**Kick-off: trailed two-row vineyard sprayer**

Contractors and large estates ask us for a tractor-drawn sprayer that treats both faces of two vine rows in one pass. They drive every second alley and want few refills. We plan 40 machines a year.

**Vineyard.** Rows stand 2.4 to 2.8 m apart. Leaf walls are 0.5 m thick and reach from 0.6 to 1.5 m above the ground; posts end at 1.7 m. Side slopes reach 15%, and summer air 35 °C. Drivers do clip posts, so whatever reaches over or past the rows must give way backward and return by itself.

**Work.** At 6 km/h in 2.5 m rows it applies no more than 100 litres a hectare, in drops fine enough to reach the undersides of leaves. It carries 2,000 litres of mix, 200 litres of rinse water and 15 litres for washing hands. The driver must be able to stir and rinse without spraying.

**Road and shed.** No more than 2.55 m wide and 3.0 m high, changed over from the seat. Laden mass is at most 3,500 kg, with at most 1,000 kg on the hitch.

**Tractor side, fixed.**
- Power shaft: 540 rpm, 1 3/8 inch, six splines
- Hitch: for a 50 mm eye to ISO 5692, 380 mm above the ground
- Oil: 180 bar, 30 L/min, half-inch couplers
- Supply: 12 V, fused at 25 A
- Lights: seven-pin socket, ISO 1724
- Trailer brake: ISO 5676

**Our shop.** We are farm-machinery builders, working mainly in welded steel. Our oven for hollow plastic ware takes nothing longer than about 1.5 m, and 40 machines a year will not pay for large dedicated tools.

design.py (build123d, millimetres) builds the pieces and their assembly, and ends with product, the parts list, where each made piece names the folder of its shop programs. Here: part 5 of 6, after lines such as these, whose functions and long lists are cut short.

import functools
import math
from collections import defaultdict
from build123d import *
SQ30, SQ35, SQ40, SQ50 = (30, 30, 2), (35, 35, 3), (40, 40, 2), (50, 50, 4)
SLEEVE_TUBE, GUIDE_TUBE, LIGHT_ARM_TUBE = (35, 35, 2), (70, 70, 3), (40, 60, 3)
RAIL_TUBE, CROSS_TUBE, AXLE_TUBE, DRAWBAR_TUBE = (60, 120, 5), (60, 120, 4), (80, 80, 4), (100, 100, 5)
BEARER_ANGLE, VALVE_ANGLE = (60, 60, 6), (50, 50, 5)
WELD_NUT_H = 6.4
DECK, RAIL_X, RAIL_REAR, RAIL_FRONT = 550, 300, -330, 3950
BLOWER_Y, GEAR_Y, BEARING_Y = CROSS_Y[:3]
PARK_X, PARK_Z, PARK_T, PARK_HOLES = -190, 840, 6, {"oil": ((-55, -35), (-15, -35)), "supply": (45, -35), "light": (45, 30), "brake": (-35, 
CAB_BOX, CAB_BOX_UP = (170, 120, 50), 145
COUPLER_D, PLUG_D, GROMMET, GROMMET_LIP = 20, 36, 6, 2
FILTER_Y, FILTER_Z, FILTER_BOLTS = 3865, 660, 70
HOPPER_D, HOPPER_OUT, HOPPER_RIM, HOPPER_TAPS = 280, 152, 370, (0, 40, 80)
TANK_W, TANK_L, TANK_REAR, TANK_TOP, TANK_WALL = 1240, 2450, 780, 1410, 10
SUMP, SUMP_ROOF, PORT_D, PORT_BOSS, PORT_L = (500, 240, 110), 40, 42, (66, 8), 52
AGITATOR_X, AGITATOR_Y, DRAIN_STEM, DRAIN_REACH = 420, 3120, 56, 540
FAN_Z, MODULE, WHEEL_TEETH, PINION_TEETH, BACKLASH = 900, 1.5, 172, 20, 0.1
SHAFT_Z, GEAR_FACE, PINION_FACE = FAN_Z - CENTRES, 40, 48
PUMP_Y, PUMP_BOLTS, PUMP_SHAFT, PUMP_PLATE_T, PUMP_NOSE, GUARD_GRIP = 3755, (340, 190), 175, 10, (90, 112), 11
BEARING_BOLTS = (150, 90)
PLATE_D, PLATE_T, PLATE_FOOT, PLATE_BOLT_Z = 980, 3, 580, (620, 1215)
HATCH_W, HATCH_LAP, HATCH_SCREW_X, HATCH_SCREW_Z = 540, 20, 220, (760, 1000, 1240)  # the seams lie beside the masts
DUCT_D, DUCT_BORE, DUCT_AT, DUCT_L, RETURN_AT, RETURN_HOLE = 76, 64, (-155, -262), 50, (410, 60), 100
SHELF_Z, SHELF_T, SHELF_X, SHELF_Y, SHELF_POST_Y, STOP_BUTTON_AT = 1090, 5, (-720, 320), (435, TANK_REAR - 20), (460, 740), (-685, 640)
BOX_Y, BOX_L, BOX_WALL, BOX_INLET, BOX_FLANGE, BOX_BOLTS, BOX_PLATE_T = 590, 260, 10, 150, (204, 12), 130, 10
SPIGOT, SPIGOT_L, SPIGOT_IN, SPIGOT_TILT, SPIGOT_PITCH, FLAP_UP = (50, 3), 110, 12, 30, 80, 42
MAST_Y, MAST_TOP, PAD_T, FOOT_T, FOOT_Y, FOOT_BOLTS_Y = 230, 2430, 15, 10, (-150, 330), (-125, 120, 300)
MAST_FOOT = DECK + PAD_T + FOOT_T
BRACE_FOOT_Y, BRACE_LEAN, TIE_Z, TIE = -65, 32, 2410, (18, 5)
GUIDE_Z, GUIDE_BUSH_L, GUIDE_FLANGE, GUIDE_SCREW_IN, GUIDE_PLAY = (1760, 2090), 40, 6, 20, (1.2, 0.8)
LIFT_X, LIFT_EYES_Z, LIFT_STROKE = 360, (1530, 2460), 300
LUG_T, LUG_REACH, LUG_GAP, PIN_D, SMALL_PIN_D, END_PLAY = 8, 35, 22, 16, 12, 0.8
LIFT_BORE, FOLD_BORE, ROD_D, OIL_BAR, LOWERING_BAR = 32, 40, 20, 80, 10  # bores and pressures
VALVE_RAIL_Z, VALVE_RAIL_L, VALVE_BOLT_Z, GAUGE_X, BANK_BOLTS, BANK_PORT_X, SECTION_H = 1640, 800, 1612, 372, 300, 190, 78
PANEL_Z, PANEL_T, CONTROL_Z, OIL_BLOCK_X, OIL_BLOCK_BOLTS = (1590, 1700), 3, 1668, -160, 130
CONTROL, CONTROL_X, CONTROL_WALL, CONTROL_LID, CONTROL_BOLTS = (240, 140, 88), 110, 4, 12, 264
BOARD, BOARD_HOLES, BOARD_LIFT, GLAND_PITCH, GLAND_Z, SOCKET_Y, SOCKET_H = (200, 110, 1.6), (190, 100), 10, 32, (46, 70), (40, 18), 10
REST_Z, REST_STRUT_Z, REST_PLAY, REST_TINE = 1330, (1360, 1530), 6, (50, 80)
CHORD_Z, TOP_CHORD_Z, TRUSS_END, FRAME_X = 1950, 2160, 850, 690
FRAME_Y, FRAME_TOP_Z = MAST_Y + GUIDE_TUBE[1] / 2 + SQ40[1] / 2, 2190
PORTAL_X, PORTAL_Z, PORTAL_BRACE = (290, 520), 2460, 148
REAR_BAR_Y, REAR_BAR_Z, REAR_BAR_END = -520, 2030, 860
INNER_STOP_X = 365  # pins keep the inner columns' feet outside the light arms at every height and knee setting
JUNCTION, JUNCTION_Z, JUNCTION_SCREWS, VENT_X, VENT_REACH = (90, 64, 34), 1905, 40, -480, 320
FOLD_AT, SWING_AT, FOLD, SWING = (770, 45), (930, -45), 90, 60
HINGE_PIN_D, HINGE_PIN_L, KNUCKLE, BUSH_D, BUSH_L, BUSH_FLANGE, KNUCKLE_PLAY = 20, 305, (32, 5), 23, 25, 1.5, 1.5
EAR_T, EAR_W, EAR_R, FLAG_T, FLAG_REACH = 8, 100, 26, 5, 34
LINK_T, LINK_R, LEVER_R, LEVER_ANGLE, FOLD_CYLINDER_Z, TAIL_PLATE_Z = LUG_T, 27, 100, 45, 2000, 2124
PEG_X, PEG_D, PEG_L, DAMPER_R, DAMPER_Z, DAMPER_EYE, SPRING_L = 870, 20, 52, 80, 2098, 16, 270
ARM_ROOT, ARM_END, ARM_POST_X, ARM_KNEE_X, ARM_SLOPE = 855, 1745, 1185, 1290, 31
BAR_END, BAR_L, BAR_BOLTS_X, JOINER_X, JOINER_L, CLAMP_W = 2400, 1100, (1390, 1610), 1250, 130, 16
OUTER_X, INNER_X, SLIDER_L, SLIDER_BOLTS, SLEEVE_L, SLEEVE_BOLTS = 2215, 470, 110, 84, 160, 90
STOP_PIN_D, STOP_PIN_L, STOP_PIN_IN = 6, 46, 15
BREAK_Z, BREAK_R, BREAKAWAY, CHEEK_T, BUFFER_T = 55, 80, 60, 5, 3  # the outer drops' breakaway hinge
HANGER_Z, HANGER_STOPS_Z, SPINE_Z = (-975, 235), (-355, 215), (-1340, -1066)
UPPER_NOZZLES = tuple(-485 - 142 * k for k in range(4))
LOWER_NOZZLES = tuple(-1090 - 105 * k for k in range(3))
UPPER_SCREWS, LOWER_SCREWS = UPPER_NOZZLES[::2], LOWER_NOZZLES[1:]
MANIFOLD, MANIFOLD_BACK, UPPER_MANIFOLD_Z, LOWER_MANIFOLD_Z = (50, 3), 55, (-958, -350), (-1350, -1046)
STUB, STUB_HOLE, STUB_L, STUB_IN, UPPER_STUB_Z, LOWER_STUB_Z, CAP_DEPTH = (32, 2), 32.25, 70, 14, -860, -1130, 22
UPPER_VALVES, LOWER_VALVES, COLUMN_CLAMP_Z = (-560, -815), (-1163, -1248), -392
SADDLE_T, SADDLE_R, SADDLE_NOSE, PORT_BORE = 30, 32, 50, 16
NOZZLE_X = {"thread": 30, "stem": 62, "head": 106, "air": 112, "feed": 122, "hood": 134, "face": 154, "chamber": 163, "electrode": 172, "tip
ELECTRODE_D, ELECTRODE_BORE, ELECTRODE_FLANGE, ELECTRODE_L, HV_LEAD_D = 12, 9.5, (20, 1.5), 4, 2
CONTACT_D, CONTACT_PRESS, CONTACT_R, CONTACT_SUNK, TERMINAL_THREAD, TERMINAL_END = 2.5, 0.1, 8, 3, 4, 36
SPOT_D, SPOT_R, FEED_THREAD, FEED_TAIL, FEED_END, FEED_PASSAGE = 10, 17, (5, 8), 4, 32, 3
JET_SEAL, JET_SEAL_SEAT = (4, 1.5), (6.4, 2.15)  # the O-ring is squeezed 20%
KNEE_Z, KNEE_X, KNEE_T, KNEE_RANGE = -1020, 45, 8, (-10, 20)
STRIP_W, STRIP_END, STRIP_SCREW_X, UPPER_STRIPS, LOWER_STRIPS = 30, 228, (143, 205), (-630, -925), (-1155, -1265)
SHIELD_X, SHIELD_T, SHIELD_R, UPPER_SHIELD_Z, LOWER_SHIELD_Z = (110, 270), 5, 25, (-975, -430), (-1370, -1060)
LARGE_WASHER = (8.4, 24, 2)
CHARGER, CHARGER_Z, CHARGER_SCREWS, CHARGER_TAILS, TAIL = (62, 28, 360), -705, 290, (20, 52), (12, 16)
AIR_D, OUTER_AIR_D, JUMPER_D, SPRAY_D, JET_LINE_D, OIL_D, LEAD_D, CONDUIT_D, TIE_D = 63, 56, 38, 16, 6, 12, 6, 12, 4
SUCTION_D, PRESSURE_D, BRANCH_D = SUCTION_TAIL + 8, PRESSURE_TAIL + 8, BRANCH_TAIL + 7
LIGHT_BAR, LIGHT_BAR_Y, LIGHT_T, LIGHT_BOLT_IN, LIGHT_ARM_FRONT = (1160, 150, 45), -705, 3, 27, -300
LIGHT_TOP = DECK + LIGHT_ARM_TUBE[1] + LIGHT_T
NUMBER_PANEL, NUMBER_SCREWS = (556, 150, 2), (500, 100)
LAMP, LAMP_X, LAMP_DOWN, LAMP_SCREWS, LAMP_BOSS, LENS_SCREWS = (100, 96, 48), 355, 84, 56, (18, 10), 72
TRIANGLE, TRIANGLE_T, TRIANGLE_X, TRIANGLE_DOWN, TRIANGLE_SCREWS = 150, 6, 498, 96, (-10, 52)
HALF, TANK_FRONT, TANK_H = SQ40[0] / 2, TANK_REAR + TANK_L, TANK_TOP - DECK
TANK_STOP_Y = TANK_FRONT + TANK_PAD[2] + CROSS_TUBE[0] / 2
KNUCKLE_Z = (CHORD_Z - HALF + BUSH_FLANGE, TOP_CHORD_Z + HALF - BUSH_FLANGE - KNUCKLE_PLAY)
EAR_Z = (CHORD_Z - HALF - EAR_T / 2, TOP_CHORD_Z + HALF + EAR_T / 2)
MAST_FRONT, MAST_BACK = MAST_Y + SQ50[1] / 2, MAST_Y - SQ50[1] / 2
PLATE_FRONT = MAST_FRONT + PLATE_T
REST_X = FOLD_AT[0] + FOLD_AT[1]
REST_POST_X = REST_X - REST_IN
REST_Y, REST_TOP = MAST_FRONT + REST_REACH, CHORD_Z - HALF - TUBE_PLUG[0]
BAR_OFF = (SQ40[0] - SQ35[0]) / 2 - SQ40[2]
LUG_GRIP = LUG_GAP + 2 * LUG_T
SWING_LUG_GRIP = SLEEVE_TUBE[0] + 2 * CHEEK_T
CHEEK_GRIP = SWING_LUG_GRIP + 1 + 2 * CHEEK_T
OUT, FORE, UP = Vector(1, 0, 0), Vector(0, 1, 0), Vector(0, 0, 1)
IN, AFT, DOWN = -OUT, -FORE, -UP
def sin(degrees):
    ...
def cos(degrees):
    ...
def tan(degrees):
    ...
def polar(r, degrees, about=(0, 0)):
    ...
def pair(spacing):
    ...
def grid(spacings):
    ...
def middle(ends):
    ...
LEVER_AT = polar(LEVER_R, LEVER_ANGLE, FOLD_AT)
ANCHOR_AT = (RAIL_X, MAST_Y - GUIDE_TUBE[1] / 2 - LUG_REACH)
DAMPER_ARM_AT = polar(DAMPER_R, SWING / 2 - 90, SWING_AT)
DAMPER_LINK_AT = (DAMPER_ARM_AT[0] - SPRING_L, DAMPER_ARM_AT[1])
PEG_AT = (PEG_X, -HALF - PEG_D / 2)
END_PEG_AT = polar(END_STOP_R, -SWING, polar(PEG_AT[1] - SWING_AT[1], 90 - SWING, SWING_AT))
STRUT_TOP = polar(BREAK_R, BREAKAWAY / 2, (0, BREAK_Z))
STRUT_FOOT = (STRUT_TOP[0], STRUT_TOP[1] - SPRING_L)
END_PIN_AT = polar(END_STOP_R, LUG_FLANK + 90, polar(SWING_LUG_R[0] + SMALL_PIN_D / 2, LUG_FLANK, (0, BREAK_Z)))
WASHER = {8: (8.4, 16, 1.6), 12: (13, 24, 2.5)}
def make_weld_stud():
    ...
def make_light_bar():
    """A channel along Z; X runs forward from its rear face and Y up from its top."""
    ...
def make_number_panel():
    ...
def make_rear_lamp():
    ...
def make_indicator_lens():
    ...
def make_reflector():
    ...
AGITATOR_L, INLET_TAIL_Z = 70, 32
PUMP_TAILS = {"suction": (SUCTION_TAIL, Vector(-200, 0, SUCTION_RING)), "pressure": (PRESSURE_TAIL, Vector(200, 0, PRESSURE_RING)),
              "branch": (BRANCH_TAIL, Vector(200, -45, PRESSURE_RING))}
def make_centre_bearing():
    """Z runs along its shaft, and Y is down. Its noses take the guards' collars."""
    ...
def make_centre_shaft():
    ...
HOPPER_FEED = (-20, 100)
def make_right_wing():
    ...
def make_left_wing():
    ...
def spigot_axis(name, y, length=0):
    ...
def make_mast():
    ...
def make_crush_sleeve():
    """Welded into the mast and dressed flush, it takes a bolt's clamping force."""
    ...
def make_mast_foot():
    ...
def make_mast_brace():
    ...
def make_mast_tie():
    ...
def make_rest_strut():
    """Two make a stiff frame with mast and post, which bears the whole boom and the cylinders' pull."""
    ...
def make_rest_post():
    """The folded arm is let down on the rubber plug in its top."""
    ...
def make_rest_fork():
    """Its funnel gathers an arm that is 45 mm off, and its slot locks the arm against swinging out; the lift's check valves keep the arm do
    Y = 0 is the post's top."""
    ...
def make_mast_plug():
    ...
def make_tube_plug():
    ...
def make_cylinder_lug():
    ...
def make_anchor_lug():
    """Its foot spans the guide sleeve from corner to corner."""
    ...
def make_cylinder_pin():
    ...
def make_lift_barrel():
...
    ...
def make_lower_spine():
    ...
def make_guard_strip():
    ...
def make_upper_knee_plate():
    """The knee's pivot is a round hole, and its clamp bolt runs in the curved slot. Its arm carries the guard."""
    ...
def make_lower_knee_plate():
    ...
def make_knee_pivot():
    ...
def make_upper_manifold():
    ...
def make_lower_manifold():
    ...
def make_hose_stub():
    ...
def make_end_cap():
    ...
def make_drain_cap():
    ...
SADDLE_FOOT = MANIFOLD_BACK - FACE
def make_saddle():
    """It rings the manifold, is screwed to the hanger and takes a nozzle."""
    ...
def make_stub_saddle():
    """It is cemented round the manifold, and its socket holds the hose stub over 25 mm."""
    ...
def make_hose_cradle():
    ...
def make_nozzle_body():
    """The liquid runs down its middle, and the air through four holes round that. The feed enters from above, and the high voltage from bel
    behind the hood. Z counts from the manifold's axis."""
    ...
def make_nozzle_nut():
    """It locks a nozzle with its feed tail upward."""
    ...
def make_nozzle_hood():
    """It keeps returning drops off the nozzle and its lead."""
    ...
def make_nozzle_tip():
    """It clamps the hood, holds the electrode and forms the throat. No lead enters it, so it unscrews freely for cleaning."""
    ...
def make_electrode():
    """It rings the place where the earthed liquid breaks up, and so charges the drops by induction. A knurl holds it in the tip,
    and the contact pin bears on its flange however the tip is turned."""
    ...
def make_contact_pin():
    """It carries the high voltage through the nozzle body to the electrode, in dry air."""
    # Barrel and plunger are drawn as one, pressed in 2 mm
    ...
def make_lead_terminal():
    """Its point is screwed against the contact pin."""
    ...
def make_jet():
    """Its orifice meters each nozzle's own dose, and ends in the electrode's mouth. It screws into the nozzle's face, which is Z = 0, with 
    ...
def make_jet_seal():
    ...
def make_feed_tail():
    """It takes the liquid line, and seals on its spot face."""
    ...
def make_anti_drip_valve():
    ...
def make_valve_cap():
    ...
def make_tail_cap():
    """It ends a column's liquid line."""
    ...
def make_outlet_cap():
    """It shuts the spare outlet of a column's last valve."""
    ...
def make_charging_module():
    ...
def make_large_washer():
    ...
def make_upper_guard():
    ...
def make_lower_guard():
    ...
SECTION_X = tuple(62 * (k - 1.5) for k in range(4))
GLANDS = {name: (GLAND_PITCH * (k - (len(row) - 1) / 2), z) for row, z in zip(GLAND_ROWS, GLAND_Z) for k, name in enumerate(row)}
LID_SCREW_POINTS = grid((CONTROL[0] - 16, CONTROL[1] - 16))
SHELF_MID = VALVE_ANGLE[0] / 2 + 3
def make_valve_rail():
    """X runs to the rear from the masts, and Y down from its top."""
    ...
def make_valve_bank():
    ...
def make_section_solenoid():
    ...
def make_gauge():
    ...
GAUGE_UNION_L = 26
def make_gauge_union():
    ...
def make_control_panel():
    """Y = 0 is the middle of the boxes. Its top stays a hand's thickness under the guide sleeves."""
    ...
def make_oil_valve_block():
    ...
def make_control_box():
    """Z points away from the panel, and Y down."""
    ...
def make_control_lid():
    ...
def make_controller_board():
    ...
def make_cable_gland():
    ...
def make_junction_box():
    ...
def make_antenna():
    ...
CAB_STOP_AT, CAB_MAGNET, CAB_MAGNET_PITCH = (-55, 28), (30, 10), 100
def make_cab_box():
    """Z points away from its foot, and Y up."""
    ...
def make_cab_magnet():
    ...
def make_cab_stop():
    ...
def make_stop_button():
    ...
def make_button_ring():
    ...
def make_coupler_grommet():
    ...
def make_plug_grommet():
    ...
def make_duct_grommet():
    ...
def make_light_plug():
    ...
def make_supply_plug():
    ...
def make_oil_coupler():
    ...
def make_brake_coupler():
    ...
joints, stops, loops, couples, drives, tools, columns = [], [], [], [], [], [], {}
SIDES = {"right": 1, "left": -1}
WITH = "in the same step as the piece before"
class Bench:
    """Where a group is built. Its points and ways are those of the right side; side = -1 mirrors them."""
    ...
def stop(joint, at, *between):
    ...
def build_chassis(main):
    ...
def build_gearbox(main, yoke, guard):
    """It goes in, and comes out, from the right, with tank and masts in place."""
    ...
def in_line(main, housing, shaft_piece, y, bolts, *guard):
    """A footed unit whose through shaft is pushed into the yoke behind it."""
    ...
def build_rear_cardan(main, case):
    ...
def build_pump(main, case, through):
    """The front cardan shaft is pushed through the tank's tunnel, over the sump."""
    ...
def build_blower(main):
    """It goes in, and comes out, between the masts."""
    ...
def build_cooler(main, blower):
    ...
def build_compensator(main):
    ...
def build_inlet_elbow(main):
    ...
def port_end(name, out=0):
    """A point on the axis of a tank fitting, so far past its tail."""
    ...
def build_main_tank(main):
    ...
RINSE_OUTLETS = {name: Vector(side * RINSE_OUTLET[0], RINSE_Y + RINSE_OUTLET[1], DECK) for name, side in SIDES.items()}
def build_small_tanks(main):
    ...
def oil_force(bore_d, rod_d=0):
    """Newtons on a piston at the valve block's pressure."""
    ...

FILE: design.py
def build_masts(main):
    rods = []
    for name, side in SIDES.items():
        s = main.on(side)
        b = s.aside()
        foot = b.flat(make_mast_foot, (RAIL_X, 0, MAST_FOOT - FOOT_T / 2))
        mast = b.along(make_mast, (RAIL_X, MAST_Y, MAST_FOOT), UP, OUT * side, UP, weld=foot)
        b.along(make_mast_brace, (RAIL_X, BRACE_FOOT_Y, MAST_FOOT), (0, sin(BRACE_LEAN), cos(BRACE_LEAN)), Vector(0, cos(BRACE_LEAN), -sin(BRACE_LEAN)), AFT, weld=[foot, mast])
        for y in pair(LUG_GAP + LUG_T):
            b.flat(make_cylinder_lug, (LIFT_X - LUG_REACH, MAST_Y + y, LIFT_EYES_Z[0]), OUT, UP, OUT, weld=mast)
        b.fit(make_crush_sleeve, [(RAIL_X, MAST_Y, z) for z in (*PLATE_BOLT_Z, VALVE_BOLT_Z)], FORE, travel=60, weld=mast)
        struts = [b.along(make_rest_strut, (RAIL_X, MAST_FRONT, z), OUT + FORE, OUT + AFT, FORE, weld=mast) for z in REST_STRUT_Z]
        post = b.along(make_rest_post, (REST_POST_X, REST_Y, REST_Z), UP, way=OUT, weld=struts)
        b.flat(make_rest_fork, (REST_X, REST_Y - (SQ50[1] + LUG_T) / 2, REST_TOP), OUT, UP, AFT, weld=post)
        b.fit(make_mast_plug, [(REST_POST_X, REST_Y, REST_TOP)], UP, press=post)
        s.take(b, f"{name} mast", OUT, 300)
        s.fit("Washer M12", [(RAIL_X, y, MAST_FOOT) for y in FOOT_BOLTS_Y], UP)
        s.fit("Bolt M12x25", [(RAIL_X, y, MAST_FOOT + WASHER[12][2]) for y in FOOT_BOLTS_Y], UP)
        b = s.aside()
        wing = b.flat(make_right_wing if side > 0 else make_left_wing, (0, MAST_FRONT + PLATE_T / 2, FAN_Z), OUT, UP)
        b.fit(make_weld_nut, [(HATCH_SCREW_X, PLATE_FRONT, z) for z in HATCH_SCREW_Z], FORE, weld=wing)
        if side > 0:
            b.fit(make_duct_grommet, [(RETURN_AT[0], MAST_FRONT, FAN_Z + RETURN_AT[1])], AFT, snap=wing)
        s.take(b, f"{name} wing", [FORE * 8, OUT * 300])
        s.bolt("Bolt M10x70", [(RAIL_X, MAST_BACK, z) for z in PLATE_BOLT_Z], AFT, SQ50[1] + PLATE_T)
        eye = (LIFT_X, MAST_Y, LIFT_EYES_Z[0])
        rods.append([s.along(make_lift_barrel, eye, UP, FORE * side, OUT), s.on(body="boom").along(make_lift_rod, eye, UP, OUT, WITH)])
        s.pin(make_cylinder_pin, PIN_D, eye, AFT, LUG_GRIP, OUT)
    main.joint("boom", "slide", "chassis", (RAIL_X, MAST_Y, middle(GUIDE_Z)), UP, (0, LIFT_STROKE))
    for at in (0, LIFT_STROKE):
        stop("boom", at, *rods[0])
    force = 2 * oil_force(LIFT_BORE) // 100 * 100
    drives.append({"joint": "boom", "by": rods[0], "rated": force, "peak": force, "speed": 50, "brake": True})


def hose_joiner(b, at, foot):
    """A short tube in a cradle, with a band clamp for a hose at each end; foot points to the beam that carries it."""
    at = Vector(at)
    b.flat(make_hose_cradle, at, FORE, foot, -foot)
    b.fit("Cap screw M6x16", [at + foot * (SADDLE_FOOT + SQ40[2])], foot, travel=55)
    joiner = b.along(make_hose_joiner, at, OUT, way=OUT)
    for way in (IN, OUT):
        b.along(make_hose_clamp, at + way * (SADDLE_T + CLAMP_W) / 2, OUT, -foot, way, 60, clamp=joiner)


def build_centre_frame(main):
    b = main.aside("boom")
    low = b.along(make_frame_beam, (-FRAME_X - HALF, FRAME_Y, CHORD_Z), OUT, UP)
    posts = {x: b.along(make_frame_post, (x, FRAME_Y, CHORD_Z + HALF), UP, way=UP, weld=low) for out in (PORTAL_X[0], FRAME_X) for x in pair(2 * out)}
    top = b.along(make_frame_beam, (-FRAME_X - HALF, FRAME_Y, FRAME_TOP_Z), OUT, UP, UP, weld=posts.values())
    deck, back, stand_offs, sleeves = FRAME_TOP_Z + HALF, MAST_Y - GUIDE_TUBE[1] / 2, defaultdict(list), {}
    retainers = [Vector(RAIL_X, back, z) for z in (GUIDE_Z[0] + GUIDE_SCREW_IN, GUIDE_Z[1] - GUIDE_SCREW_IN)]
    studs = [Vector(RAIL_X, back, JUNCTION_Z + z) for z in pair(JUNCTION_SCREWS)]
    for side in SIDES.values():
        s = b.on(side)
        s.along(make_frame_diagonal, (DIAGONAL_FOOT, FRAME_Y, CHORD_Z + HALF), (-sin(DIAGONAL_LEAN), 0, cos(DIAGONAL_LEAN)),
                Vector(-cos(DIAGONAL_LEAN), 0, -sin(DIAGONAL_LEAN)), FORE, weld=[low, top])
        legs = [s.along(make_portal_post, (x, FRAME_Y, deck), UP, inward, UP, weld=top) for x, inward in zip(PORTAL_X, (OUT, IN))]
        lintel = s.along(make_portal_top, (PORTAL_X[0], FRAME_Y, PORTAL_Z), OUT, DOWN, UP, weld=legs)
        for x, inward, leg in zip(PORTAL_X, (OUT, IN), legs):
            s.along(make_portal_brace, Vector(x, FRAME_Y, deck) - inward * (HALF + PORTAL_BRACE), inward + UP, inward + DOWN, FORE, weld=[top, leg])
        sleeves[side] = s.along(make_guide_sleeve, (RAIL_X, MAST_Y, GUIDE_Z[0]), UP, AFT, AFT, weld=[low, posts[side * PORTAL_X[0]]])
        for off in pair(LUG_GAP + LUG_T):
            s.flat(make_cylinder_lug, (LIFT_X + off, MAST_Y + LUG_REACH, LIFT_EYES_Z[1]), AFT, UP, AFT, weld=lintel)
            s.flat(make_anchor_lug, (RAIL_X, ANCHOR_AT[1] + LUG_REACH, FOLD_CYLINDER_Z + off), AFT, OUT, AFT, weld=sleeves[side])
        s.fit(make_weld_nut, retainers, AFT, weld=sleeves[side])
        s.fit(make_weld_stud, studs, AFT, weld=sleeves[side])
        for z, carrier in ((CHORD_Z, low), (TOP_CHORD_Z, posts[side * FRAME_X])):
            stand_offs[z].append(s.along(make_stand_off, (FRAME_X, HALF, z), FORE, way=AFT, weld=carrier))
    chords = [b.along(make_centre_chord, (-TRUSS_END, 0, z), OUT, UP, AFT, weld=stand_offs[z]) for z in (CHORD_Z, TOP_CHORD_Z)]
    webs = {x: b.along(make_truss_post, (x, 0, CHORD_Z + HALF), UP, way=AFT, weld=chords) for x in (0, *pair(2 * PORTAL_X[0]), *pair(2 * FRAME_X))}
    outriggers = {side: b.along(make_outrigger, (side * PORTAL_X[0], -HALF, REAR_BAR_Z), AFT, way=AFT, weld=webs[side * PORTAL_X[0]]) for side in SIDES.values()}
    bar = b.along(make_rear_bar, (-REAR_BAR_END, REAR_BAR_Y, REAR_BAR_Z), OUT, UP, AFT, weld=outriggers.values())
    for side in SIDES.values():
        for z, way, chord in zip(EAR_Z, (DOWN, UP), chords):
            b.on(side).flat(make_hinge_ear, (*FOLD_AT, z), OUT, FORE, way, weld=chord)
    for side in SIDES.values():
        s = b.on(side)
        for z, inward in zip(GUIDE_Z, (UP, DOWN)):
            s.along(make_guide_bush, (RAIL_X, MAST_Y, z), inward, OUT, -inward, 50)
        s.fit("Button screw M8x12", [p + AFT * WELD_NUT_H for p in retainers], AFT)
        s.along(make_junction_box, (RAIL_X, back, JUNCTION_Z), AFT, way=AFT)
        s.fit("Lock nut M6", [p + AFT * 5 for p in studs], AFT, travel=45)
    b.along(make_antenna, (0, FRAME_Y, deck), UP, way=UP)
    b.fit("Cap screw M6x12", [(0, FRAME_Y, deck - SQ40[2])], DOWN, travel=55)
    hose_joiner(b, (VENT_X, 0, CHORD_Z - HALF - SADDLE_FOOT), UP)
    main.take(b, "centre frame", UP, 1150)
    main.flat(make_mast_tie, (0, MAST_BACK - TIE[1] / 2, TIE_Z), OUT, UP, UP)
    main.fit("Bolt M6x16", [(x, MAST_BACK - TIE[1], TIE_Z) for x in pair(2 * RAIL_X)], AFT)
    for x in pair(2 * RAIL_X):
        main.along("Lock nut M6", (x, MAST_BACK + SQ50[2], TIE_Z), FORE, way=[FORE * 12, UP * 50])
    for k, side in enumerate(SIDES.values(), 1):
        s = main.on(side, "boom")
        s.pin(make_cylinder_pin, PIN_D, (LIFT_X, MAST_Y, LIFT_EYES_Z[1]), OUT, LUG_GRIP, AFT)
        for z, beam in ((CHORD_Z, low), (FRAME_TOP_Z, top)):
            s.fit(make_tube_plug, [(FRAME_X + HALF, FRAME_Y, z)], OUT, press=beam)
        main.on(side).fit(make_mast_plug, [(RAIL_X, MAST_Y, MAST_TOP)], UP, press=f"Mast-{k}")
    return bar


def hinge_pin(b, name, at, toward_chord):
    top, pin = EAR_Z[1] + EAR_T / 2 + FLAG_T, b.aside()
    shank = pin.along(make_hinge_pin, (*at, top - HINGE_PIN_L), UP)
    pin.flat(make_pin_flag, (*at, top - FLAG_T / 2), OUT, -toward_chord, UP, weld=shank)
    b.take(pin, name, UP, HINGE_PIN_L + 5)
    b.fit("Button screw M6x12", [Vector(*at, top) + toward_chord * FLAG_REACH], UP)


def build_arm(main, name, side):
    s, fold, swing = main.on(side), f"{name} fold", f"{name} swing"
    b = s.aside(swing)
    chord = b.along(make_arm_chord, (ARM_ROOT, 0, CHORD_Z), OUT, AFT)
    post = b.along(make_truss_post, (ARM_POST_X, 0, CHORD_Z + HALF), UP, way=UP, weld=chord)
    top = b.along(make_arm_top_chord, (ARM_ROOT, 0, TOP_CHORD_Z), OUT, UP, UP, weld=post)
    b.along(make_arm_brace, (ARM_KNEE_X, 0, TOP_CHORD_Z), (cos(ARM_SLOPE), 0, -sin(ARM_SLOPE)), Vector(sin(ARM_SLOPE), 0, cos(ARM_SLOPE)), FORE, weld=[chord, top])
    for z, way, carrier in zip(EAR_Z, (DOWN, UP), (chord, top)):
        b.flat(make_hinge_ear, (*SWING_AT, z), OUT, AFT, way, weld=carrier)
    bracket = b.flat(make_damper_bracket, (*DAMPER_ARM_AT, TOP_CHORD_Z - HALF - LINK_T / 2), way=AFT, weld=top)
    b.along(make_arm_stud, (*DAMPER_ARM_AT, DAMPER_Z), UP, way=DOWN, weld=bracket)

    link = s.aside(fold)
    knuckles = [link.along(make_knuckle, (*FOLD_AT, KNUCKLE_Z[0]), UP)]
    lever_z = [FOLD_CYLINDER_Z + z for z in pair(LUG_GAP + LUG_T)]
    lower = link.flat(make_lower_link_plate, (*FOLD_AT, lever_z[0]), way=DOWN, weld=knuckles)
    link.flat(make_fold_lever, (*FOLD_AT, lever_z[1]), way=UP, travel=200, weld=knuckles)
    upper = link.flat(make_upper_link_plate, (*FOLD_AT, TAIL_PLATE_Z), way=UP, weld=knuckles)
    knuckles.append(link.along(make_knuckle, (*SWING_AT, KNUCKLE_Z[0] + KNUCKLE_PLAY), UP, way=UP, travel=260, weld=[lower, upper]))
    link.along(make_stop_peg, (*PEG_AT, lever_z[0] + LINK_T / 2), DOWN, way=DOWN, weld=lower)
    end_peg = link.along(make_stop_peg, (*END_PEG_AT, lever_z[0] + LINK_T / 2), DOWN, way=DOWN, weld=lower)
    peg = link.along(make_stop_peg, (*PEG_AT, TAIL_PLATE_Z - LINK_T / 2), UP, way=UP, weld=upper)
    link.along(make_link_stud, (*DAMPER_LINK_AT, DAMPER_Z), UP, way=DOWN, weld=upper)
    for at, knuckle, up in zip((FOLD_AT, SWING_AT), knuckles, (0, KNUCKLE_PLAY)):  # the link stands on the frame's lower ear, and the arm hangs by its upper one
        for z, inward in zip(KNUCKLE_Z, (UP, DOWN)):
            link.along(make_hinge_bush, (*at, z + up), inward, way=-inward, press=knuckle)
    b.take(link, f"{name} link", (AFT * 2 + IN).normalized(), 220)
    hinge_pin(b, f"{name} swing pin", SWING_AT, FORE)
    s.joint(fold, "hinge", "boom", (*FOLD_AT, middle(KNUCKLE_Z)), UP, (0, FOLD), after={"boom": LIFT_STROKE})  # the raised arm passes over its rest
    held = []
    s.joint(swing, "hinge", fold, (*SWING_AT, middle(KNUCKLE_Z)), DOWN, (0, SWING), holds_by=held)  # at work the gas spring holds it on its pegs with 170 N m; on the road, the rest's fork
    held += b.ram(f"{name} damper", make_damper_tube, make_damper_rod, fold, swing, (*DAMPER_LINK_AT, DAMPER_Z), (*DAMPER_ARM_AT, DAMPER_Z), UP, DOWN, 40)
    for at, body in ((DAMPER_LINK_AT, fold), (DAMPER_ARM_AT, swing)):
        b.on(body=body).clip(SMALL_PIN_D, (*at, DAMPER_Z - (DAMPER_EYE + END_PLAY) / 2), UP, AFT)
    stop(swing, 0, top, peg)
    stop(swing, SWING, chord, end_peg)
    bar, walls = b.along(make_extension_bar, (BAR_END - BAR_L, -BAR_OFF, CHORD_Z - BAR_OFF), OUT, AFT, OUT, 460), SQ40[2] + SQ35[2]
    b.bolt("Cap screw M8x16", [(x, walls - HALF, CHORD_Z - BAR_OFF / 2) for x in BAR_BOLTS_X], FORE, walls, travel=65)
    hose_joiner(b, (JOINER_X, 0, TOP_CHORD_Z + HALF + SADDLE_FOOT), DOWN)

    anchor, lever = (*ANCHOR_AT, FOLD_CYLINDER_Z), (*LEVER_AT, FOLD_CYLINDER_Z)
    cylinder = s.ram(f"{name} fold cylinder", make_fold_barrel, make_fold_rod, "boom", fold, anchor, lever, UP, OUT, 600)
    s.on(body="boom").pin(make_cylinder_pin, PIN_D, anchor, UP, LUG_GRIP, AFT)
    s.take(b, f"{name} arm", OUT, 200)
    hinge_pin(s.on(body="boom"), f"{name} fold pin", FOLD_AT, AFT)
    s.on(body=fold).pin(make_cylinder_pin, PIN_D, lever, UP, LUG_GRIP, FORE)
    torque = round(oil_force(FOLD_BORE, ROD_D) * LEVER_R * sin(LEVER_ANGLE) / 1000, -1)  # on the rod side, between the values at the two ends of the swing
    drives.append({"joint": fold, "by": cylinder, "rated": torque, "peak": torque, "speed": 9, "brake": True})
    return bar, chord


def build_nozzle(manifold_bench, name):
    b, x = manifold_bench.aside(), NOZZLE_X
    body = b.along(make_nozzle_body, (0, 0, 0), OUT, UP)
    b.fit(make_jet_seal, [OUT * (x["face"] - JET_SEAL_SEAT[1] / 2)], OUT, travel=10)
    b.fit(make_jet, [OUT * x["face"]], OUT, travel=20)
    b.fit(make_feed_tail, [OUT * x["feed"] + UP * SPOT_R], UP, travel=20)
    b.fit(make_contact_pin, [DOWN * CONTACT_R], OUT, press=body)
    b.fit(make_lead_terminal, [OUT * x["feed"] + DOWN * SPOT_R], DOWN, travel=20)
    b.fit(make_nozzle_hood, [OUT * x["hood"]], OUT, DOWN)
    nose = b.aside()
    tip = nose.along(make_nozzle_tip, (0, 0, 0), OUT, DOWN)
    nose.along(make_electrode, (0, 0, 0), OUT, way=IN, travel=40, press=tip)
    b.take(nose, f"{name} tip", OUT, 40)
    b.along(make_nozzle_nut, OUT * SADDLE_NOSE, OUT, way=IN, travel=30)
    manifold_bench.take(b, name, OUT, 50)
    return tip


def build_section(b, name, tube_piece, zs, nozzles, valves, stub_z, screws, strips, guard):
    """One section of a column: its manifold with nozzles, and its guard. The origin lies on the steel tube that carries them."""
    m = b.on(origin=AFT * MANIFOLD_BACK).aside()
    air = m.along(tube_piece, (0, 0, 0), UP)
    for z in sorted((*nozzles, *valves, stub_z), reverse=True):
        if z == stub_z:
            socket = m.flat(make_stub_saddle, UP * z, way=DOWN, travel=z - zs[0] + SADDLE_T, glue=air)
        elif z in nozzles:
            m.flat(make_saddle, UP * z, way=DOWN, travel=z - zs[0] + SADDLE_T, glue=air)
        else:
            valve = m.flat(make_anti_drip_valve, UP * z, way=DOWN, travel=z - zs[0] + SADDLE_T, clamp=air)
            m.flat(make_valve_cap, UP * z, way=WITH)
    stub = m.along(make_hose_stub, (-STUB_IN, 0, stub_z), IN, way=IN, glue=[socket, air])
    m.along(make_stub_clamp, (CLAMP_W / 2 - STUB_IN - STUB_L, 0, stub_z), IN, UP, IN, 30, clamp=stub)
    if guard is make_upper_guard:
        m.along(make_end_cap, UP * zs[0], DOWN, way=DOWN, glue=air)
        m.along(make_hose_clamp, UP * COLUMN_CLAMP_Z, UP, IN, UP, clamp=air)
    else:
        m.along(make_drain_cap, UP * zs[0], DOWN, IN, DOWN, glue=air)
        m.along(make_end_cap, UP * zs[1], UP, way=UP, glue=air)
        m.along(make_tail_cap, VALVE_TAIL + UP * (valves[-1] - VALVE_TAIL_L), DOWN, way=DOWN, travel=15, clamp=valve)
        m.along(make_outlet_cap, VALVE_OUTLETS[1] + UP * valves[-1], OUT, way=OUT, travel=15, clamp=valve)
    tips = [build_nozzle(m.on(origin=UP * z), f"{name} nozzle {k}") for k, z in enumerate(nozzles, 1)]
    b.take(m, f"{name} manifold", AFT)
    b.fit("Cap screw M6x16", [(0, SQ30[2] - FACE, z) for z in screws], FORE, travel=55)
    b.flat(guard, FORE * (FACE + KNEE_T + SHIELD_T / 2), OUT, UP, FORE)
    b.fit(make_large_washer, [(x, FACE + KNEE_T + SHIELD_T, z) for x in STRIP_SCREW_X for z in strips], FORE)
    b.fit("Button screw M8x16", [(x, FACE + KNEE_T + SHIELD_T + LARGE_WASHER[2], z) for x in STRIP_SCREW_X for z in strips], FORE)
    return tips


def build_column(clamp, name, carrier, hanger_y, toward):
    """A column in its sleeve; toward is 1 where it sprays away from the machine."""
    drop, knee, plate_y = f"{name} drop", f"{name} knee", FACE + KNEE_T / 2
    b = clamp.on(toward, drop, FORE * hanger_y).aside()
    hanger = b.along(make_hanger if b.side > 0 else make_mirrored_hanger, UP * HANGER_Z[0], UP)
    b.flat(make_guard_strip, (0, plate_y, UPPER_STRIPS[0]), OUT, UP, FORE, weld=hanger)
    plate = b.flat(make_upper_knee_plate, FORE * plate_y, OUT, UP, FORE, weld=hanger)
    b.along(make_charging_module, (FACE, 0, CHARGER_Z), UP, way=OUT)
    b.fit("Cap screw M6x12", [(FACE - SQ30[2], 0, CHARGER_Z + z) for z in pair(CHARGER_SCREWS)], IN, travel=55)
    build_section(b, f"{name} upper", make_upper_manifold, UPPER_MANIFOLD_Z, UPPER_NOZZLES, UPPER_VALVES, UPPER_STUB_Z, UPPER_SCREWS, UPPER_STRIPS, make_upper_guard)

    foot = b.on(body=knee, origin=AFT * KNEE_T).aside()
    spine = foot.along(make_lower_spine, UP * SPINE_Z[0], UP, AFT)
    foot.flat(make_lower_knee_plate, FORE * plate_y, OUT, UP, FORE, weld=spine)
    for z in LOWER_STRIPS:
        foot.flat(make_guard_strip, (0, plate_y, z), OUT, UP, FORE, weld=spine)
    nozzles = build_section(foot, f"{name} lower", make_lower_manifold, LOWER_MANIFOLD_Z, LOWER_NOZZLES, LOWER_VALVES, LOWER_STUB_Z, LOWER_SCREWS, LOWER_STRIPS, make_lower_guard)
    b.take(foot, f"{name} foot", DOWN)
    k = b.on(body=knee)
    k.fit(make_knee_pivot, [(-KNEE_X, FACE, KNEE_Z)], FORE)
    washer, = k.fit("Washer M8", [(KNEE_X, FACE + KNEE_T, KNEE_Z)], FORE)
    bolt, = k.fit("Bolt M8x20", [(KNEE_X, FACE + KNEE_T + WASHER[8][2], KNEE_Z)], FORE)
    low_pin = b.along(make_stop_pin, UP * HANGER_STOPS_Z[0], OUT, way=OUT, press=hanger)

    clamp.take(b, f"{name} column", DOWN, HANGER_Z[1] + SLEEVE_L)
    top_pin = clamp.on(body=drop).along(make_stop_pin, (0, hanger_y, HANGER_STOPS_Z[1]), OUT, way=OUT, press=hanger)
    set_bolts = clamp.on(body=carrier[0]).set_bolts([(0, hanger_y - FACE, z) for z in pair(SLEEVE_BOLTS)], AFT, SLEEVE_TUBE[1] / 2 - FACE)
    free = (SLEEVE_L + STOP_PIN_D) / 2
    ends = (free - HANGER_STOPS_Z[1], -free - HANGER_STOPS_Z[0])
    b.joint(drop, "slide", carrier[0], (0, 0, 0), UP, ends, holds_by=[set_bolts[0], hanger])
    b.joint(knee, "hinge", drop, (-KNEE_X, FACE, KNEE_Z), AFT, KNEE_RANGE, holds_by=[washer, plate])
    for at, pin in zip(ends, (top_pin, low_pin)):
        stop(drop, at, pin, carrier[1])
    for at in KNEE_RANGE:
        stop(knee, at, bolt, plate)
    columns[name] = b.on(origin=AFT * MANIFOLD_BACK), foot.on(origin=AFT * MANIFOLD_BACK)
    # Its payload is no more than the liquid in its lines
    tools.append({"on": nozzles[0], "at": list(foot.point((NOZZLE_X["tip"], -MANIFOLD_BACK, LOWER_NOZZLES[0]))), "payload_kg": 1})

def build_drop(main, name, side, outer, on, bar, inner_stop):
    """A cross clamp with its column, on the extension bar or on the rear bar."""
    at, bar_end, stop_x = ((OUTER_X, -BAR_OFF, CHORD_Z - BAR_OFF), BAR_END, ARM_END) if outer else ((INNER_X, REAR_BAR_Y, REAR_BAR_Z), REAR_BAR_END, INNER_STOP_X + STOP_PIN_D / 2)
    width, breakaway = f"{name} width", f"{name} breakaway"
    s = main.on(side, width).on(origin=at)
    slide = s.joint(width, "slide", on, (0, 0, 0), OUT)
    b = s.aside()
    slider = b.along(make_slider, IN * SLIDER_L / 2, OUT, DOWN)
    b.fit(make_weld_nut, [(x, 0, -HALF) for x in pair(SLIDER_BOLTS)], DOWN, FORE, weld=slider)
    hanger_y = -HALF - SLEEVE_TUBE[1] / 2 - BUFFER_T * outer
    h = b.aside(breakaway) if outer else b
    sleeve = h.along(make_hanger_sleeve, (0, hanger_y, -SLEEVE_L / 2), UP, AFT, None if outer else AFT, weld=[] if outer else slider)
    h.fit(make_weld_nut, [(0, hanger_y - SLEEVE_TUBE[1] / 2, z) for z in pair(SLEEVE_BOLTS)], AFT, weld=sleeve)
    if outer:
        for way in (IN, OUT):
            b.flat(make_breakaway_cheek, way * (CHEEK_GRIP - CHEEK_T) / 2, FORE, UP, FORE, weld=slider)
            lug_copy = h.flat(make_swing_lug, way * (SWING_LUG_GRIP - CHEEK_T) / 2, FORE, UP, way, weld=sleeve)
        buffer = b.flat(make_buffer, AFT * (HALF + BUFFER_T / 2), OUT, UP, AFT, glue=slider)
        b.take(h, f"{name} swinging sleeve", AFT, 150)
        b.pin(make_cheek_pin, SMALL_PIN_D, UP * BREAK_Z, OUT, CHEEK_GRIP, UP)
        end_stop = b.pin(make_cheek_pin, SMALL_PIN_D, (0, *END_PIN_AT), OUT, CHEEK_GRIP, FORE)
        s.joint(breakaway, "hinge", width, UP * BREAK_Z, IN, (0, BREAKAWAY), holds_by="load")  # vines push it back; the gas strut holds it on its buffer with 240 N m
        b.ram(f"{name} strut", make_strut_tube, make_strut_rod, width, breakaway, (0, *STRUT_FOOT), (0, *STRUT_TOP), OUT, FORE)
        b.pin(make_cheek_pin, SMALL_PIN_D, (0, *STRUT_FOOT), OUT, CHEEK_GRIP, FORE)
        b.on(body=breakaway).pin(make_strut_pin, SMALL_PIN_D, (0, *STRUT_TOP), OUT, SWING_LUG_GRIP, FORE)
        stop(breakaway, 0, sleeve, buffer)
        stop(breakaway, BREAKAWAY, lug_copy, end_stop)
    build_column(b, name, (h.body, sleeve), hanger_y, -1 if outer else 1)
    s.take(b, f"{name} clamp and column", OUT, bar_end - at[0] + 350)
    set_bolts = s.set_bolts([(x, 0, -SQ35[1] / 2) for x in pair(SLIDER_BOLTS)], DOWN, HALF - SQ35[1] / 2)
    end_pin = s.on(body=on).along(make_stop_pin, OUT * (bar_end - STOP_PIN_IN - at[0]), UP, way=UP, press=bar)
    ends = (stop_x + SLIDER_L / 2 - at[0], bar_end - STOP_PIN_IN - (STOP_PIN_D + SLIDER_L) / 2 - at[0])
    slide.update(range=list(ends), holds_by=[set_bolts[0], bar])
    for end, other in zip(ends, (inner_stop, end_pin)):
        stop(width, end, slider, other)


def build_controls(main):
    b = main.aside()
    b.along(make_valve_rail, (-VALVE_RAIL_L / 2, MAST_BACK, VALVE_RAIL_Z), OUT, AFT)
    bank = Vector(0, MAST_BACK - SHELF_MID, VALVE_RAIL_Z)
    b.along(make_valve_bank, bank, UP, way=UP)
    b.fit(make_section_solenoid, [bank + (x, 0, SECTION_H) for x in SECTION_X], UP)
    b.fit("Bolt M8x16", [bank + (x, 0, -VALVE_ANGLE[2]) for x in pair(BANK_BOLTS)], DOWN)
    b.fit(make_gauge, [bank + OUT * x for x in pair(2 * GAUGE_X)], UP, AFT)
    b.fit(make_gauge_union, [bank + (x, 0, -VALVE_ANGLE[2]) for x in pair(2 * GAUGE_X)], DOWN)
    main.take(b, "valve rail", AFT, 150)

    b = Bench("chassis", (0, MAST_FRONT + PANEL_T, CONTROL_Z))
    b.flat(make_control_panel, AFT * PANEL_T / 2, OUT, UP)
    b.along(make_oil_valve_block, OUT * OIL_BLOCK_X, FORE, way=FORE)
    b.bolt("Cap screw M6x20", [(OIL_BLOCK_X + x, 7, 0) for x in pair(OIL_BLOCK_BOLTS)], FORE, 7 + PANEL_T)
    c = b.on(origin=OUT * CONTROL_X)
    c.along(make_control_box, (0, 0, 0), FORE, way=FORE)
    c.bolt("Cap screw M6x16", [(x, 4, 0) for x in pair(CONTROL_BOLTS)], FORE, 4 + PANEL_T)
    c.along(make_controller_board, FORE * BOARD_LIFT, FORE, way=FORE)
    c.fit("Pan screw M3x8", [(x, BOARD_LIFT + BOARD[2], z) for x, z in grid(BOARD_HOLES)], FORE, travel=60)
    c.fit(make_cable_gland, [(x, y, -CONTROL[1] / 2) for x, y in GLANDS.values()], DOWN)
    c.along(make_control_lid, FORE * CONTROL[2], FORE, way=FORE)
    c.fit("Pan screw M4x20", [(x, CONTROL[2] + CONTROL_LID, z) for x, z in LID_SCREW_POINTS], FORE)
    main.take(b, "control panel", FORE, 150)
    main.bolt("Bolt M10x70", [(x, MAST_BACK - VALVE_ANGLE[2], VALVE_BOLT_Z) for x in pair(2 * RAIL_X)], AFT, VALVE_ANGLE[2] + SQ50[1] + PANEL_T)

    park = main.on(origin=(PARK_X, RAIL_FRONT + PARK_T, PARK_Z))
    for piece, lining, (x, z) in [*((make_oil_coupler, make_coupler_grommet, at) for at in PARK_HOLES["oil"]), (make_brake_coupler, make_coupler_grommet, PARK_HOLES["brake"]),
                                  (make_supply_plug, make_plug_grommet, PARK_HOLES["supply"]), (make_light_plug, make_plug_grommet, PARK_HOLES["light"])]:
        park.fit(piece, [(x, GROMMET_LIP, z)], FORE, press=park.fit(lining, [(x, 0, z)], FORE, snap="Park plate-1"))
    b = park.on(origin=UP * CAB_BOX_UP).aside()
    box = b.along(make_cab_box, (0, 0, 0), FORE, IN)
    b.along(make_cab_stop, (-CAB_STOP_AT[0], CAB_BOX[2], CAB_STOP_AT[1]), FORE, way=WITH)
    for x in pair(CAB_MAGNET_PITCH):
        b.along(make_cab_magnet, OUT * x, FORE, way=AFT, glue=box, magnet="Park plate-1")
    main.take(b, "cab box", FORE)
    main.fit(make_stop_button, [(*STOP_BUTTON_AT, SHELF_Z + SHELF_T)], UP)
    main.fit(make_button_ring, [(*STOP_BUTTON_AT, SHELF_Z)], DOWN)


def build_lights(main):
    b = Bench("chassis", (0, LIGHT_BAR_Y, LIGHT_TOP))
    b.along(make_light_bar, (0, 0, 0), OUT, FORE)
    b.flat(make_number_panel, (0, -NUMBER_PANEL[2] / 2, -LIGHT_BAR[1] / 2), OUT, UP, AFT)
    b.bolt("Button screw M5x12", [(x, -NUMBER_PANEL[2], z - LIGHT_BAR[1] / 2) for x, z in grid(NUMBER_SCREWS)], AFT, NUMBER_PANEL[2] + LIGHT_T)
    for side in SIDES.values():
        s = b.on(side)
        s.along(make_rear_lamp, (LAMP_X, 0, -LAMP_DOWN), AFT, way=AFT)
        s.along(make_indicator_lens, (LAMP_X, 0, -LAMP_DOWN), AFT, way=WITH)
        s.fit("Pan screw M3x8", [(LAMP_X, -LAMP[2], z - LAMP_DOWN) for z in pair(LENS_SCREWS)], AFT)
        s.fit("Cap screw M5x12", [(LAMP_X, LIGHT_T, z - LAMP_DOWN) for z in pair(LAMP_SCREWS)], FORE)
        b.along(make_reflector, (side * TRIANGLE_X, 0, -TRIANGLE_DOWN), AFT, way=AFT)
        s.bolt("Pan screw M4x16", [(TRIANGLE_X, -TRIANGLE_T, z - TRIANGLE_DOWN) for z in TRIANGLE_SCREWS], AFT, TRIANGLE_T + LIGHT_T)
    main.take(b, "light bar", AFT)
    main.bolt("Bolt M10x20", [(x, LIGHT_BAR_Y + LIGHT_BOLT_IN, LIGHT_TOP) for x in pair(2 * RAIL_X)], UP, LIGHT_T + LIGHT_ARM_TUBE[2], LIGHT_ARM_TUBE[1])


def build_sprayer():
    main = Bench("chassis")
    build_chassis(main)
    centre_bearing = in_line(main, make_centre_bearing, make_centre_shaft, BEARING_Y, BEARING_BOLTS)
    rear_cardan = build_rear_cardan(main, centre_bearing[0])
    build_compensator(main)
    build_main_tank(main)
    build_pump(main, *centre_bearing)
    build_small_tanks(main)
    build_masts(main)
    build_gearbox(main, *rear_cardan)
    build_inlet_elbow(main)
    build_cooler(main, build_blower(main))
    rear_bar = build_centre_frame(main)
    build_controls(main)
    for name, side in SIDES.items():
        bar, chord = build_arm(main, name, side)
        build_drop(main, f"{name} outer", side, True, f"{name} swing", bar, chord)
        inner_stop = main.on(side, "boom").along(make_stop_pin, (INNER_STOP_X, REAR_BAR_Y, REAR_BAR_Z), UP, way=UP, press=rear_bar)
        build_drop(main, f"{name} inner", side, False, "boom", rear_bar, inner_stop)
    build_lights(main)
    hoses_and_cables()
    return main.steps


# ---------------------------------------------------------------- hoses and cables
# The ferrules on the liquid and oil hoses, and the tees where two lines part, are not drawn
BLACK_HOSE, RED_HOSE, GREY_LEAD = "#242428 plastic", "#e0303c plastic", "#a8acb0 plastic"
CHARGER_TOP = Vector(FACE, MANIFOLD_BACK, CHARGER_Z + CHARGER[2] / 2)
BANK = Vector(0, MAST_BACK - SHELF_MID, VALVE_RAIL_Z)
HOPPER_LOW = Vector(RAIL_X + RAIL_TUBE[0] / 2 + EAR_T + HOPPER_OUT, FILTER_Y, FILTER_Z - 70)
cables = []


def cable(d, finish, corners, bend=None):
    """A hose or cable from corner to corner; each bend is as wide as its legs allow. Gives the ends of its straights and bends."""
    legs = [b - a for (_, a), (_, b) in zip(corners, corners[1:])]
    ways = [leg.normalized() for leg in legs]
    turns = [0] + [tan(a.get_angle(b) / 2) for a, b in zip(ways, ways[1:])] + [0]
    room = [leg.length / max(a + b, 0.001) for leg, a, b in zip(legs, turns, turns[1:])]
    through = [(*corners[0], ways[0])]
    for k, (body, corner) in enumerate(corners[1:-1]):
        reach = turns[k + 1] * min(bend or 10 * d, room[k], room[k + 1])
        through += [(body, corner - ways[k] * reach, ways[k]), (body, corner + ways[k + 1] * reach, ways[k + 1])]
    through.append((*corners[-1], ways[-1]))
    apart = [a for a, b in zip(through[1:], through[2:]) if min((a[1] - other[1]).length for other in (b, through[0])) > d / 2]
    cables.append({"d": d, "finish": finish, "through": [[body, list(p), list(way)] for body, p, way in (through[0], *apart, through[-1])]})
    return apart


def beside(corners, *offsets):
    """The same way, shifted; the last offset holds for the remaining corners."""
    return [(body, p + offsets[min(k, len(offsets) - 1)]) for k, (body, p) in enumerate(corners)]


def ties(d, points):
    """Cable ties; each is drawn as a ring round the air hose only, though it takes in the lines beside it too"""
    r = (d + TIE_D) / 2
    for body, p, way in points:
        across = Plane(p, z_dir=way)
        ring_points = [(across.from_local_coords((*polar(r, a), 0)), across.x_dir * -sin(a) + across.y_dir * cos(a)) for a in range(0, 361, 90)]
        cables.append({"d": TIE_D, "finish": "#3c3c40 plastic", "through": [[body, list(at), list(heading)] for at, heading in ring_points]})


def column_lines(name):
    """The liquid leaves the charging module for the anti-drip valves, each of which feeds the jets next to it. Air and liquid cross the knee in loops."""
    upper, lower = columns[name]
    tip, reach = -STUB_IN - STUB_L, -300
    cable(JUMPER_D, BLACK_HOSE, upper.run((tip, 0, UPPER_STUB_Z), (reach, 0, UPPER_STUB_Z)) + lower.run((reach, 0, LOWER_STUB_Z), (tip, 0, LOWER_STUB_Z)))
    for b, valves, nozzles in ((upper, UPPER_VALVES, UPPER_NOZZLES), (lower, LOWER_VALVES, LOWER_NOZZLES)):
        cable(SPRAY_D, RED_HOSE, b.run(VALVE_TAIL + UP * (valves[0] - VALVE_TAIL_L), VALVE_TAIL + UP * (valves[1] + VALVE_TAIL_L)))
        for k, z in enumerate(nozzles):
            valve, feed, crest = VALVE_OUTLETS[k % 2] + UP * valves[k // 2], NOZZLE_X["feed"], z + FEED_END + 32
            over = [(72, valve.Y, crest)] if abs(valve.Z - crest) > 50 else []
            cable(JET_LINE_D, RED_HOSE, b.run(valve, valve + OUT * (30 if over else 40), *over, (feed, 0, crest), (feed, 0, z + FEED_END)), 4 * JET_LINE_D)
            boot = Vector(feed, 0, z - TERMINAL_END)
            under = boot + DOWN * 12
            if b is upper:
                outlet = Vector(FACE + CHARGER[0], MANIFOLD_BACK, min(max(under.Z, CHARGER_Z - CHARGER_SCREWS / 2), CHARGER_Z + CHARGER_SCREWS / 2))
                start = upper.run(outlet, outlet + OUT * 20, (100, 22, under.Z))
            else:
                outlet = CHARGER_TOP + (CHARGER[0] - 8 - 12 * k, -8, -CHARGER[2])
                start = upper.run(outlet, outlet + DOWN * 60, (130 - 12 * k, 40 - 6 * k, KNEE_Z + 30)) + lower.run((60 - 6 * k, 30, KNEE_Z - 20), (70 - 6 * k, 26, under.Z))
            cable(HV_LEAD_D, BLACK_HOSE, start + b.run(under, boot), 4 * HV_LEAD_D)
    y = VALVE_TAIL.Y
    cable(SPRAY_D, RED_HOSE, upper.run(VALVE_TAIL + UP * (UPPER_VALVES[1] - VALVE_TAIL_L), VALVE_TAIL + UP * -975, (-215, y, -975))
          + lower.run((-215, y, -1140), (-110, y, -1140), (-60, y, -1075), VALVE_TAIL + UP * -1075, VALVE_TAIL + UP * (LOWER_VALVES[0] + VALVE_TAIL_L)))
    out = CHARGER_TOP + (CHARGER_TAILS[1], 0, TAIL[1])
    cable(SPRAY_D, RED_HOSE, upper.run(out, (out.X, out.Y, -410), (out.X, -20, -410), (VALVE_TAIL.X, y - 10, -430),
                                       VALVE_TAIL + UP * -490, VALVE_TAIL + UP * (UPPER_VALVES[0] + VALVE_TAIL_L)))


def boom_lines(name, side):
    """Air, liquid, 12 V in a red conduit and a grey earth wire, for the two columns of one side."""
    fixed = Bench("chassis", side=side)
    boom, arm = fixed.on(body="boom"), fixed.on(body=f"{name} swing")
    inner, outer = (columns[f"{name} {which}"][0] for which in ("inner", "outer"))
    box, joiner_z = Vector(0, BOX_Y, SHELF_Z + SHELF_T), TOP_CHORD_Z + HALF + SADDLE_FOOT
    mouth, clamp_x = UP * (COLUMN_CLAMP_Z + CLAMP_W / 2), SADDLE_T / 2 + CLAMP_W

    def spigot(y, reach):
        return fixed.run(box + spigot_axis("right", y, SPIGOT_L), box + spigot_axis("right", y, SPIGOT_L + reach))

    arch = boom.run((135, -130, 1800), (135, -250, 2300)) + inner.run((100, 90, 290), (85, -30, -90))
    along = cable(AIR_D, BLACK_HOSE, spigot(-SPIGOT_PITCH, 170) + fixed.run((590, 340, 1400), (570, -20, 1220), (190, -70, 1480)) + arch + inner.run((0, 0, -240), mouth))
    ties(AIR_D, [p for p in along if p[0] != "chassis"][1:-1:2])
    rise = boom.run((95, -70, 1800), (175, -90, 2200), (560, -45, 2245))
    along = cable(AIR_D, BLACK_HOSE, spigot(SPIGOT_PITCH, 330) + fixed.run((560, 420, 1640), (740, 200, 1400), (540, -10, 1330), (150, 20, 1540)) + rise
                  + arm.run((1000, 0, 2245), (1100, 0, joiner_z), (JOINER_X - clamp_x, 0, joiner_z)))
    ties(AIR_D, along[-5:-3])
    sag = arm.run((1400, 0, joiner_z), (1570, 0, 2150), (1960, -30, 2215)) + outer.run((-20, -30, 245), (-20, -10, -100))
    along = cable(OUTER_AIR_D, BLACK_HOSE, arm.run((JOINER_X + clamp_x, 0, joiner_z)) + sag + outer.run((0, 0, -240), mouth))
    ties(OUTER_AIR_D, along[2:-2:2])

    def outlet(x, y):
        at = BANK + (x, -52, 40)
        return fixed.run(at, (x, y, at.Z))

    def inlet(b):
        tail = CHARGER_TOP + (CHARGER_TAILS[0], 0, TAIL[1])
        return b.run((46, -20, -220), (tail.X, tail.Y, -340), tail)

    def charger(b, back):
        top = CHARGER_TOP + (middle(CHARGER_TAILS), back, 0)
        return b.run((72, 12 + back, -220), (top.X + 4, top.Y + 2 * back, -370), top + UP * 60, top)

    way = fixed.way
    cable(SPRAY_D, RED_HOSE, outlet(SECTION_X[2], 65) + fixed.run((20, 65, 1280), (270, 65, 1280), (250, -160, 1400), (175, -135, 1600))
          + beside(arch, way((0, -42, -5)), way((-34, -42, 34)), way((40, -26, 30)), way((67, 2, -10))) + inlet(inner), 250)
    cable(SPRAY_D, RED_HOSE, outlet(SECTION_X[3], 72) + fixed.run((93, 72, 1480), (230, 80, 1480), (150, -15, 1760))
          + beside(rise[1:], way((-40, 30, 25)), way((0, -25, 36))) + arm.run((JOINER_X - 100, -40, joiner_z + 22))
          + beside(sag, way((0, -40, 22)), way((0, -25, 35)), way((0, -25, 30)), way((26, -25, 26)), way((11, -45, 0))) + inlet(outer), 250)
    junction = Vector(RAIL_X, MAST_Y - GUIDE_TUBE[1] / 2 - JUNCTION[2] / 2, JUNCTION_Z)
    to_inner = (boom.run(junction + (-JUNCTION[0] / 2, 0, -12), junction + (-110, 0, -12), (190, -100, 1880))
                + beside(arch[1:], way((50, -5, -85)), way((60, 0, -30)), way((62, 40, 30))))
    to_outer = (boom.run(junction + (-JUNCTION[0] / 2, 0, 12), junction + (-85, 0, 12), (215, 70, 2275), (560, -45, 2290))
                + arm.run((JOINER_X - 100, 0, joiner_z + 56)) + beside(sag, UP * 48, UP * 45, way((5, 5, 45)), way((15, -44, 15)), way((-10, -48, 0))))
    for b, corners in ((inner, to_inner), (outer, to_outer)):
        cable(CONDUIT_D, RED_HOSE, corners + charger(b, 6), 200)
        cable(LEAD_D - 2, GREY_LEAD, beside(corners, *[AFT * 9] * 2, way((-6, -10, -4))) + charger(b, -8), 200)
    top, header = BANK + (165, 0, 130), BANK + (205, 0, 34)
    cable(CONDUIT_D, RED_HOSE, fixed.run(top + OUT * 27, top + (90, -30, 20), header + (55, -30, -10), header))
    return boom.run(junction + (0, 0, -140), junction + (0, 0, -JUNCTION[1] / 2))


def liquid_lines():
    """The pump draws from the sump or from both legs of the rinse tank. It feeds the valve bank, whose surplus runs freely back to the tank,
    and the hopper's taps, which feed the agitators, the rinse head and the hopper's venturi. The venturi delivers through the tank's roof."""
    b = Bench("chassis")
    body = Vector(-RAIL_X - RAIL_TUBE[0] / 2 - EAR_T - 84, FILTER_Y, FILTER_Z + 6)

    def port(name, out):
        return b.run(port_end(name), port_end(name, out))

    cable(SUCTION_D, BLACK_HOSE, port("suction", 100) + b.run((-120, 2880, 355), (-120, 3300, 355), (body.X, body.Y - 275, 355), body + AFT * 275, body + AFT * 150), 130)
    suction, pressure, branch = (Vector(end.X, PUMP_Y + end.Z, SHAFT_Z - end.Y) for _, end in PUMP_TAILS.values())
    cable(SUCTION_D, BLACK_HOSE, b.run(body + FORE * 110, body + FORE * 240, body + (-245, 240, 45), suction + IN * 467, suction))
    right, left = (at + DOWN * PORT_L for at in RINSE_OUTLETS.values())
    cable(PRESSURE_D, BLACK_HOSE, b.run(right, (right.X, right.Y, 300), (body.X, body.Y - 85, 300), body + (0, -85, -66)), 110)
    cable(PRESSURE_D, BLACK_HOSE, b.run(left, (left.X, left.Y, 385), (body.X - 165, body.Y - 85, 385), body + (-165, -85, 0), body + (-56, -85, 0)), 110)
    in_hoops = b.run((352, 1150, 460), (352, 1330, 365), (202, 1560, 365), (202, 1760, 413), (202, 3050, 413), (202, 3200, 365), (360, 3420, 365))
    for side, ends in ((1, in_hoops + b.run((360, pressure.Y, 430), (360, pressure.Y, SHAFT_Z), pressure)),
                       (-1, b.run((-352, 1400, 460), (-380, 1560, 370)) + port("return", 120)[::-1])):
        bank = BANK + (BANK_PORT_X, -52, 44)
        cable(PRESSURE_D, BLACK_HOSE, b.on(side).run(bank, bank + AFT * 110, (340, 35, 1545), (358, 150, 1400), (354, 150, 460)) + ends, 110)
        union, header = Vector(GAUGE_X, BANK.Y, VALVE_RAIL_Z - VALVE_ANGLE[2] - GAUGE_UNION_L), bank + (15, 52, 10)
        cable(JET_LINE_D, BLACK_HOSE, b.on(side).run(union, union + DOWN * 30, (GAUGE_X - 20, 125, union.Z - 30), (300, 135, header.Z), header + OUT * 35, header))

    feed = Vector(HOPPER_LOW.X - HOPPER_OUT + 12, FILTER_Y + HOPPER_FEED[0], FILTER_Z + HOPPER_FEED[1])
    cable(BRANCH_D, BLACK_HOSE, b.run(branch, branch + OUT * 75, feed + IN * 75, feed))
    roof, riser = port_end("hopper", INLET_TAIL_Z - PORT_L) + OUT * PORT_L, Vector(TANK_W / 2 + PRESSURE_D, TANK_STOP_Y + 40, 0)
    cable(PRESSURE_D, BLACK_HOSE, b.run(HOPPER_LOW + AFT * 130, HOPPER_LOW + AFT * 190, (riser.X, 3620, 610), riser + UP * 610, riser + UP * 1220,
                                        (410, riser.Y, roof.Z), (410, roof.Y, roof.Z), roof), 200)
    taps, tail = [HOPPER_LOW + (0, y, -80) for y in HOPPER_TAPS], DECK + TANK_WALL - AGITATOR_L
    cable(BRANCH_D, BLACK_HOSE, b.run(taps[0], taps[0] + DOWN * 110, (AGITATOR_X, 3700, 405), (AGITATOR_X, AGITATOR_Y, 405), (AGITATOR_X, AGITATOR_Y, tail)), 70)
    cable(BRANCH_D, BLACK_HOSE, b.run(taps[1], (taps[1].X, taps[1].Y, 262), (-AGITATOR_X, AGITATOR_Y, 262), (-AGITATOR_X, AGITATOR_Y, tail)), 70)
    head, flank = port_end("rinse", -14) + OUT * PORT_L, TANK_W / 2 + BRANCH_D
    cable(BRANCH_D, BLACK_HOSE, b.run(taps[2], taps[2] + DOWN * 90, (flank, 3700, 425), (flank, TANK_STOP_Y, 425), (flank, TANK_STOP_Y, 1200), (380, TANK_STOP_Y, TANK_TOP + 5),
                                      (290, 3000, TANK_TOP + 10), (290, head.Y, TANK_TOP + 10), head + OUT * 90, head), 200)
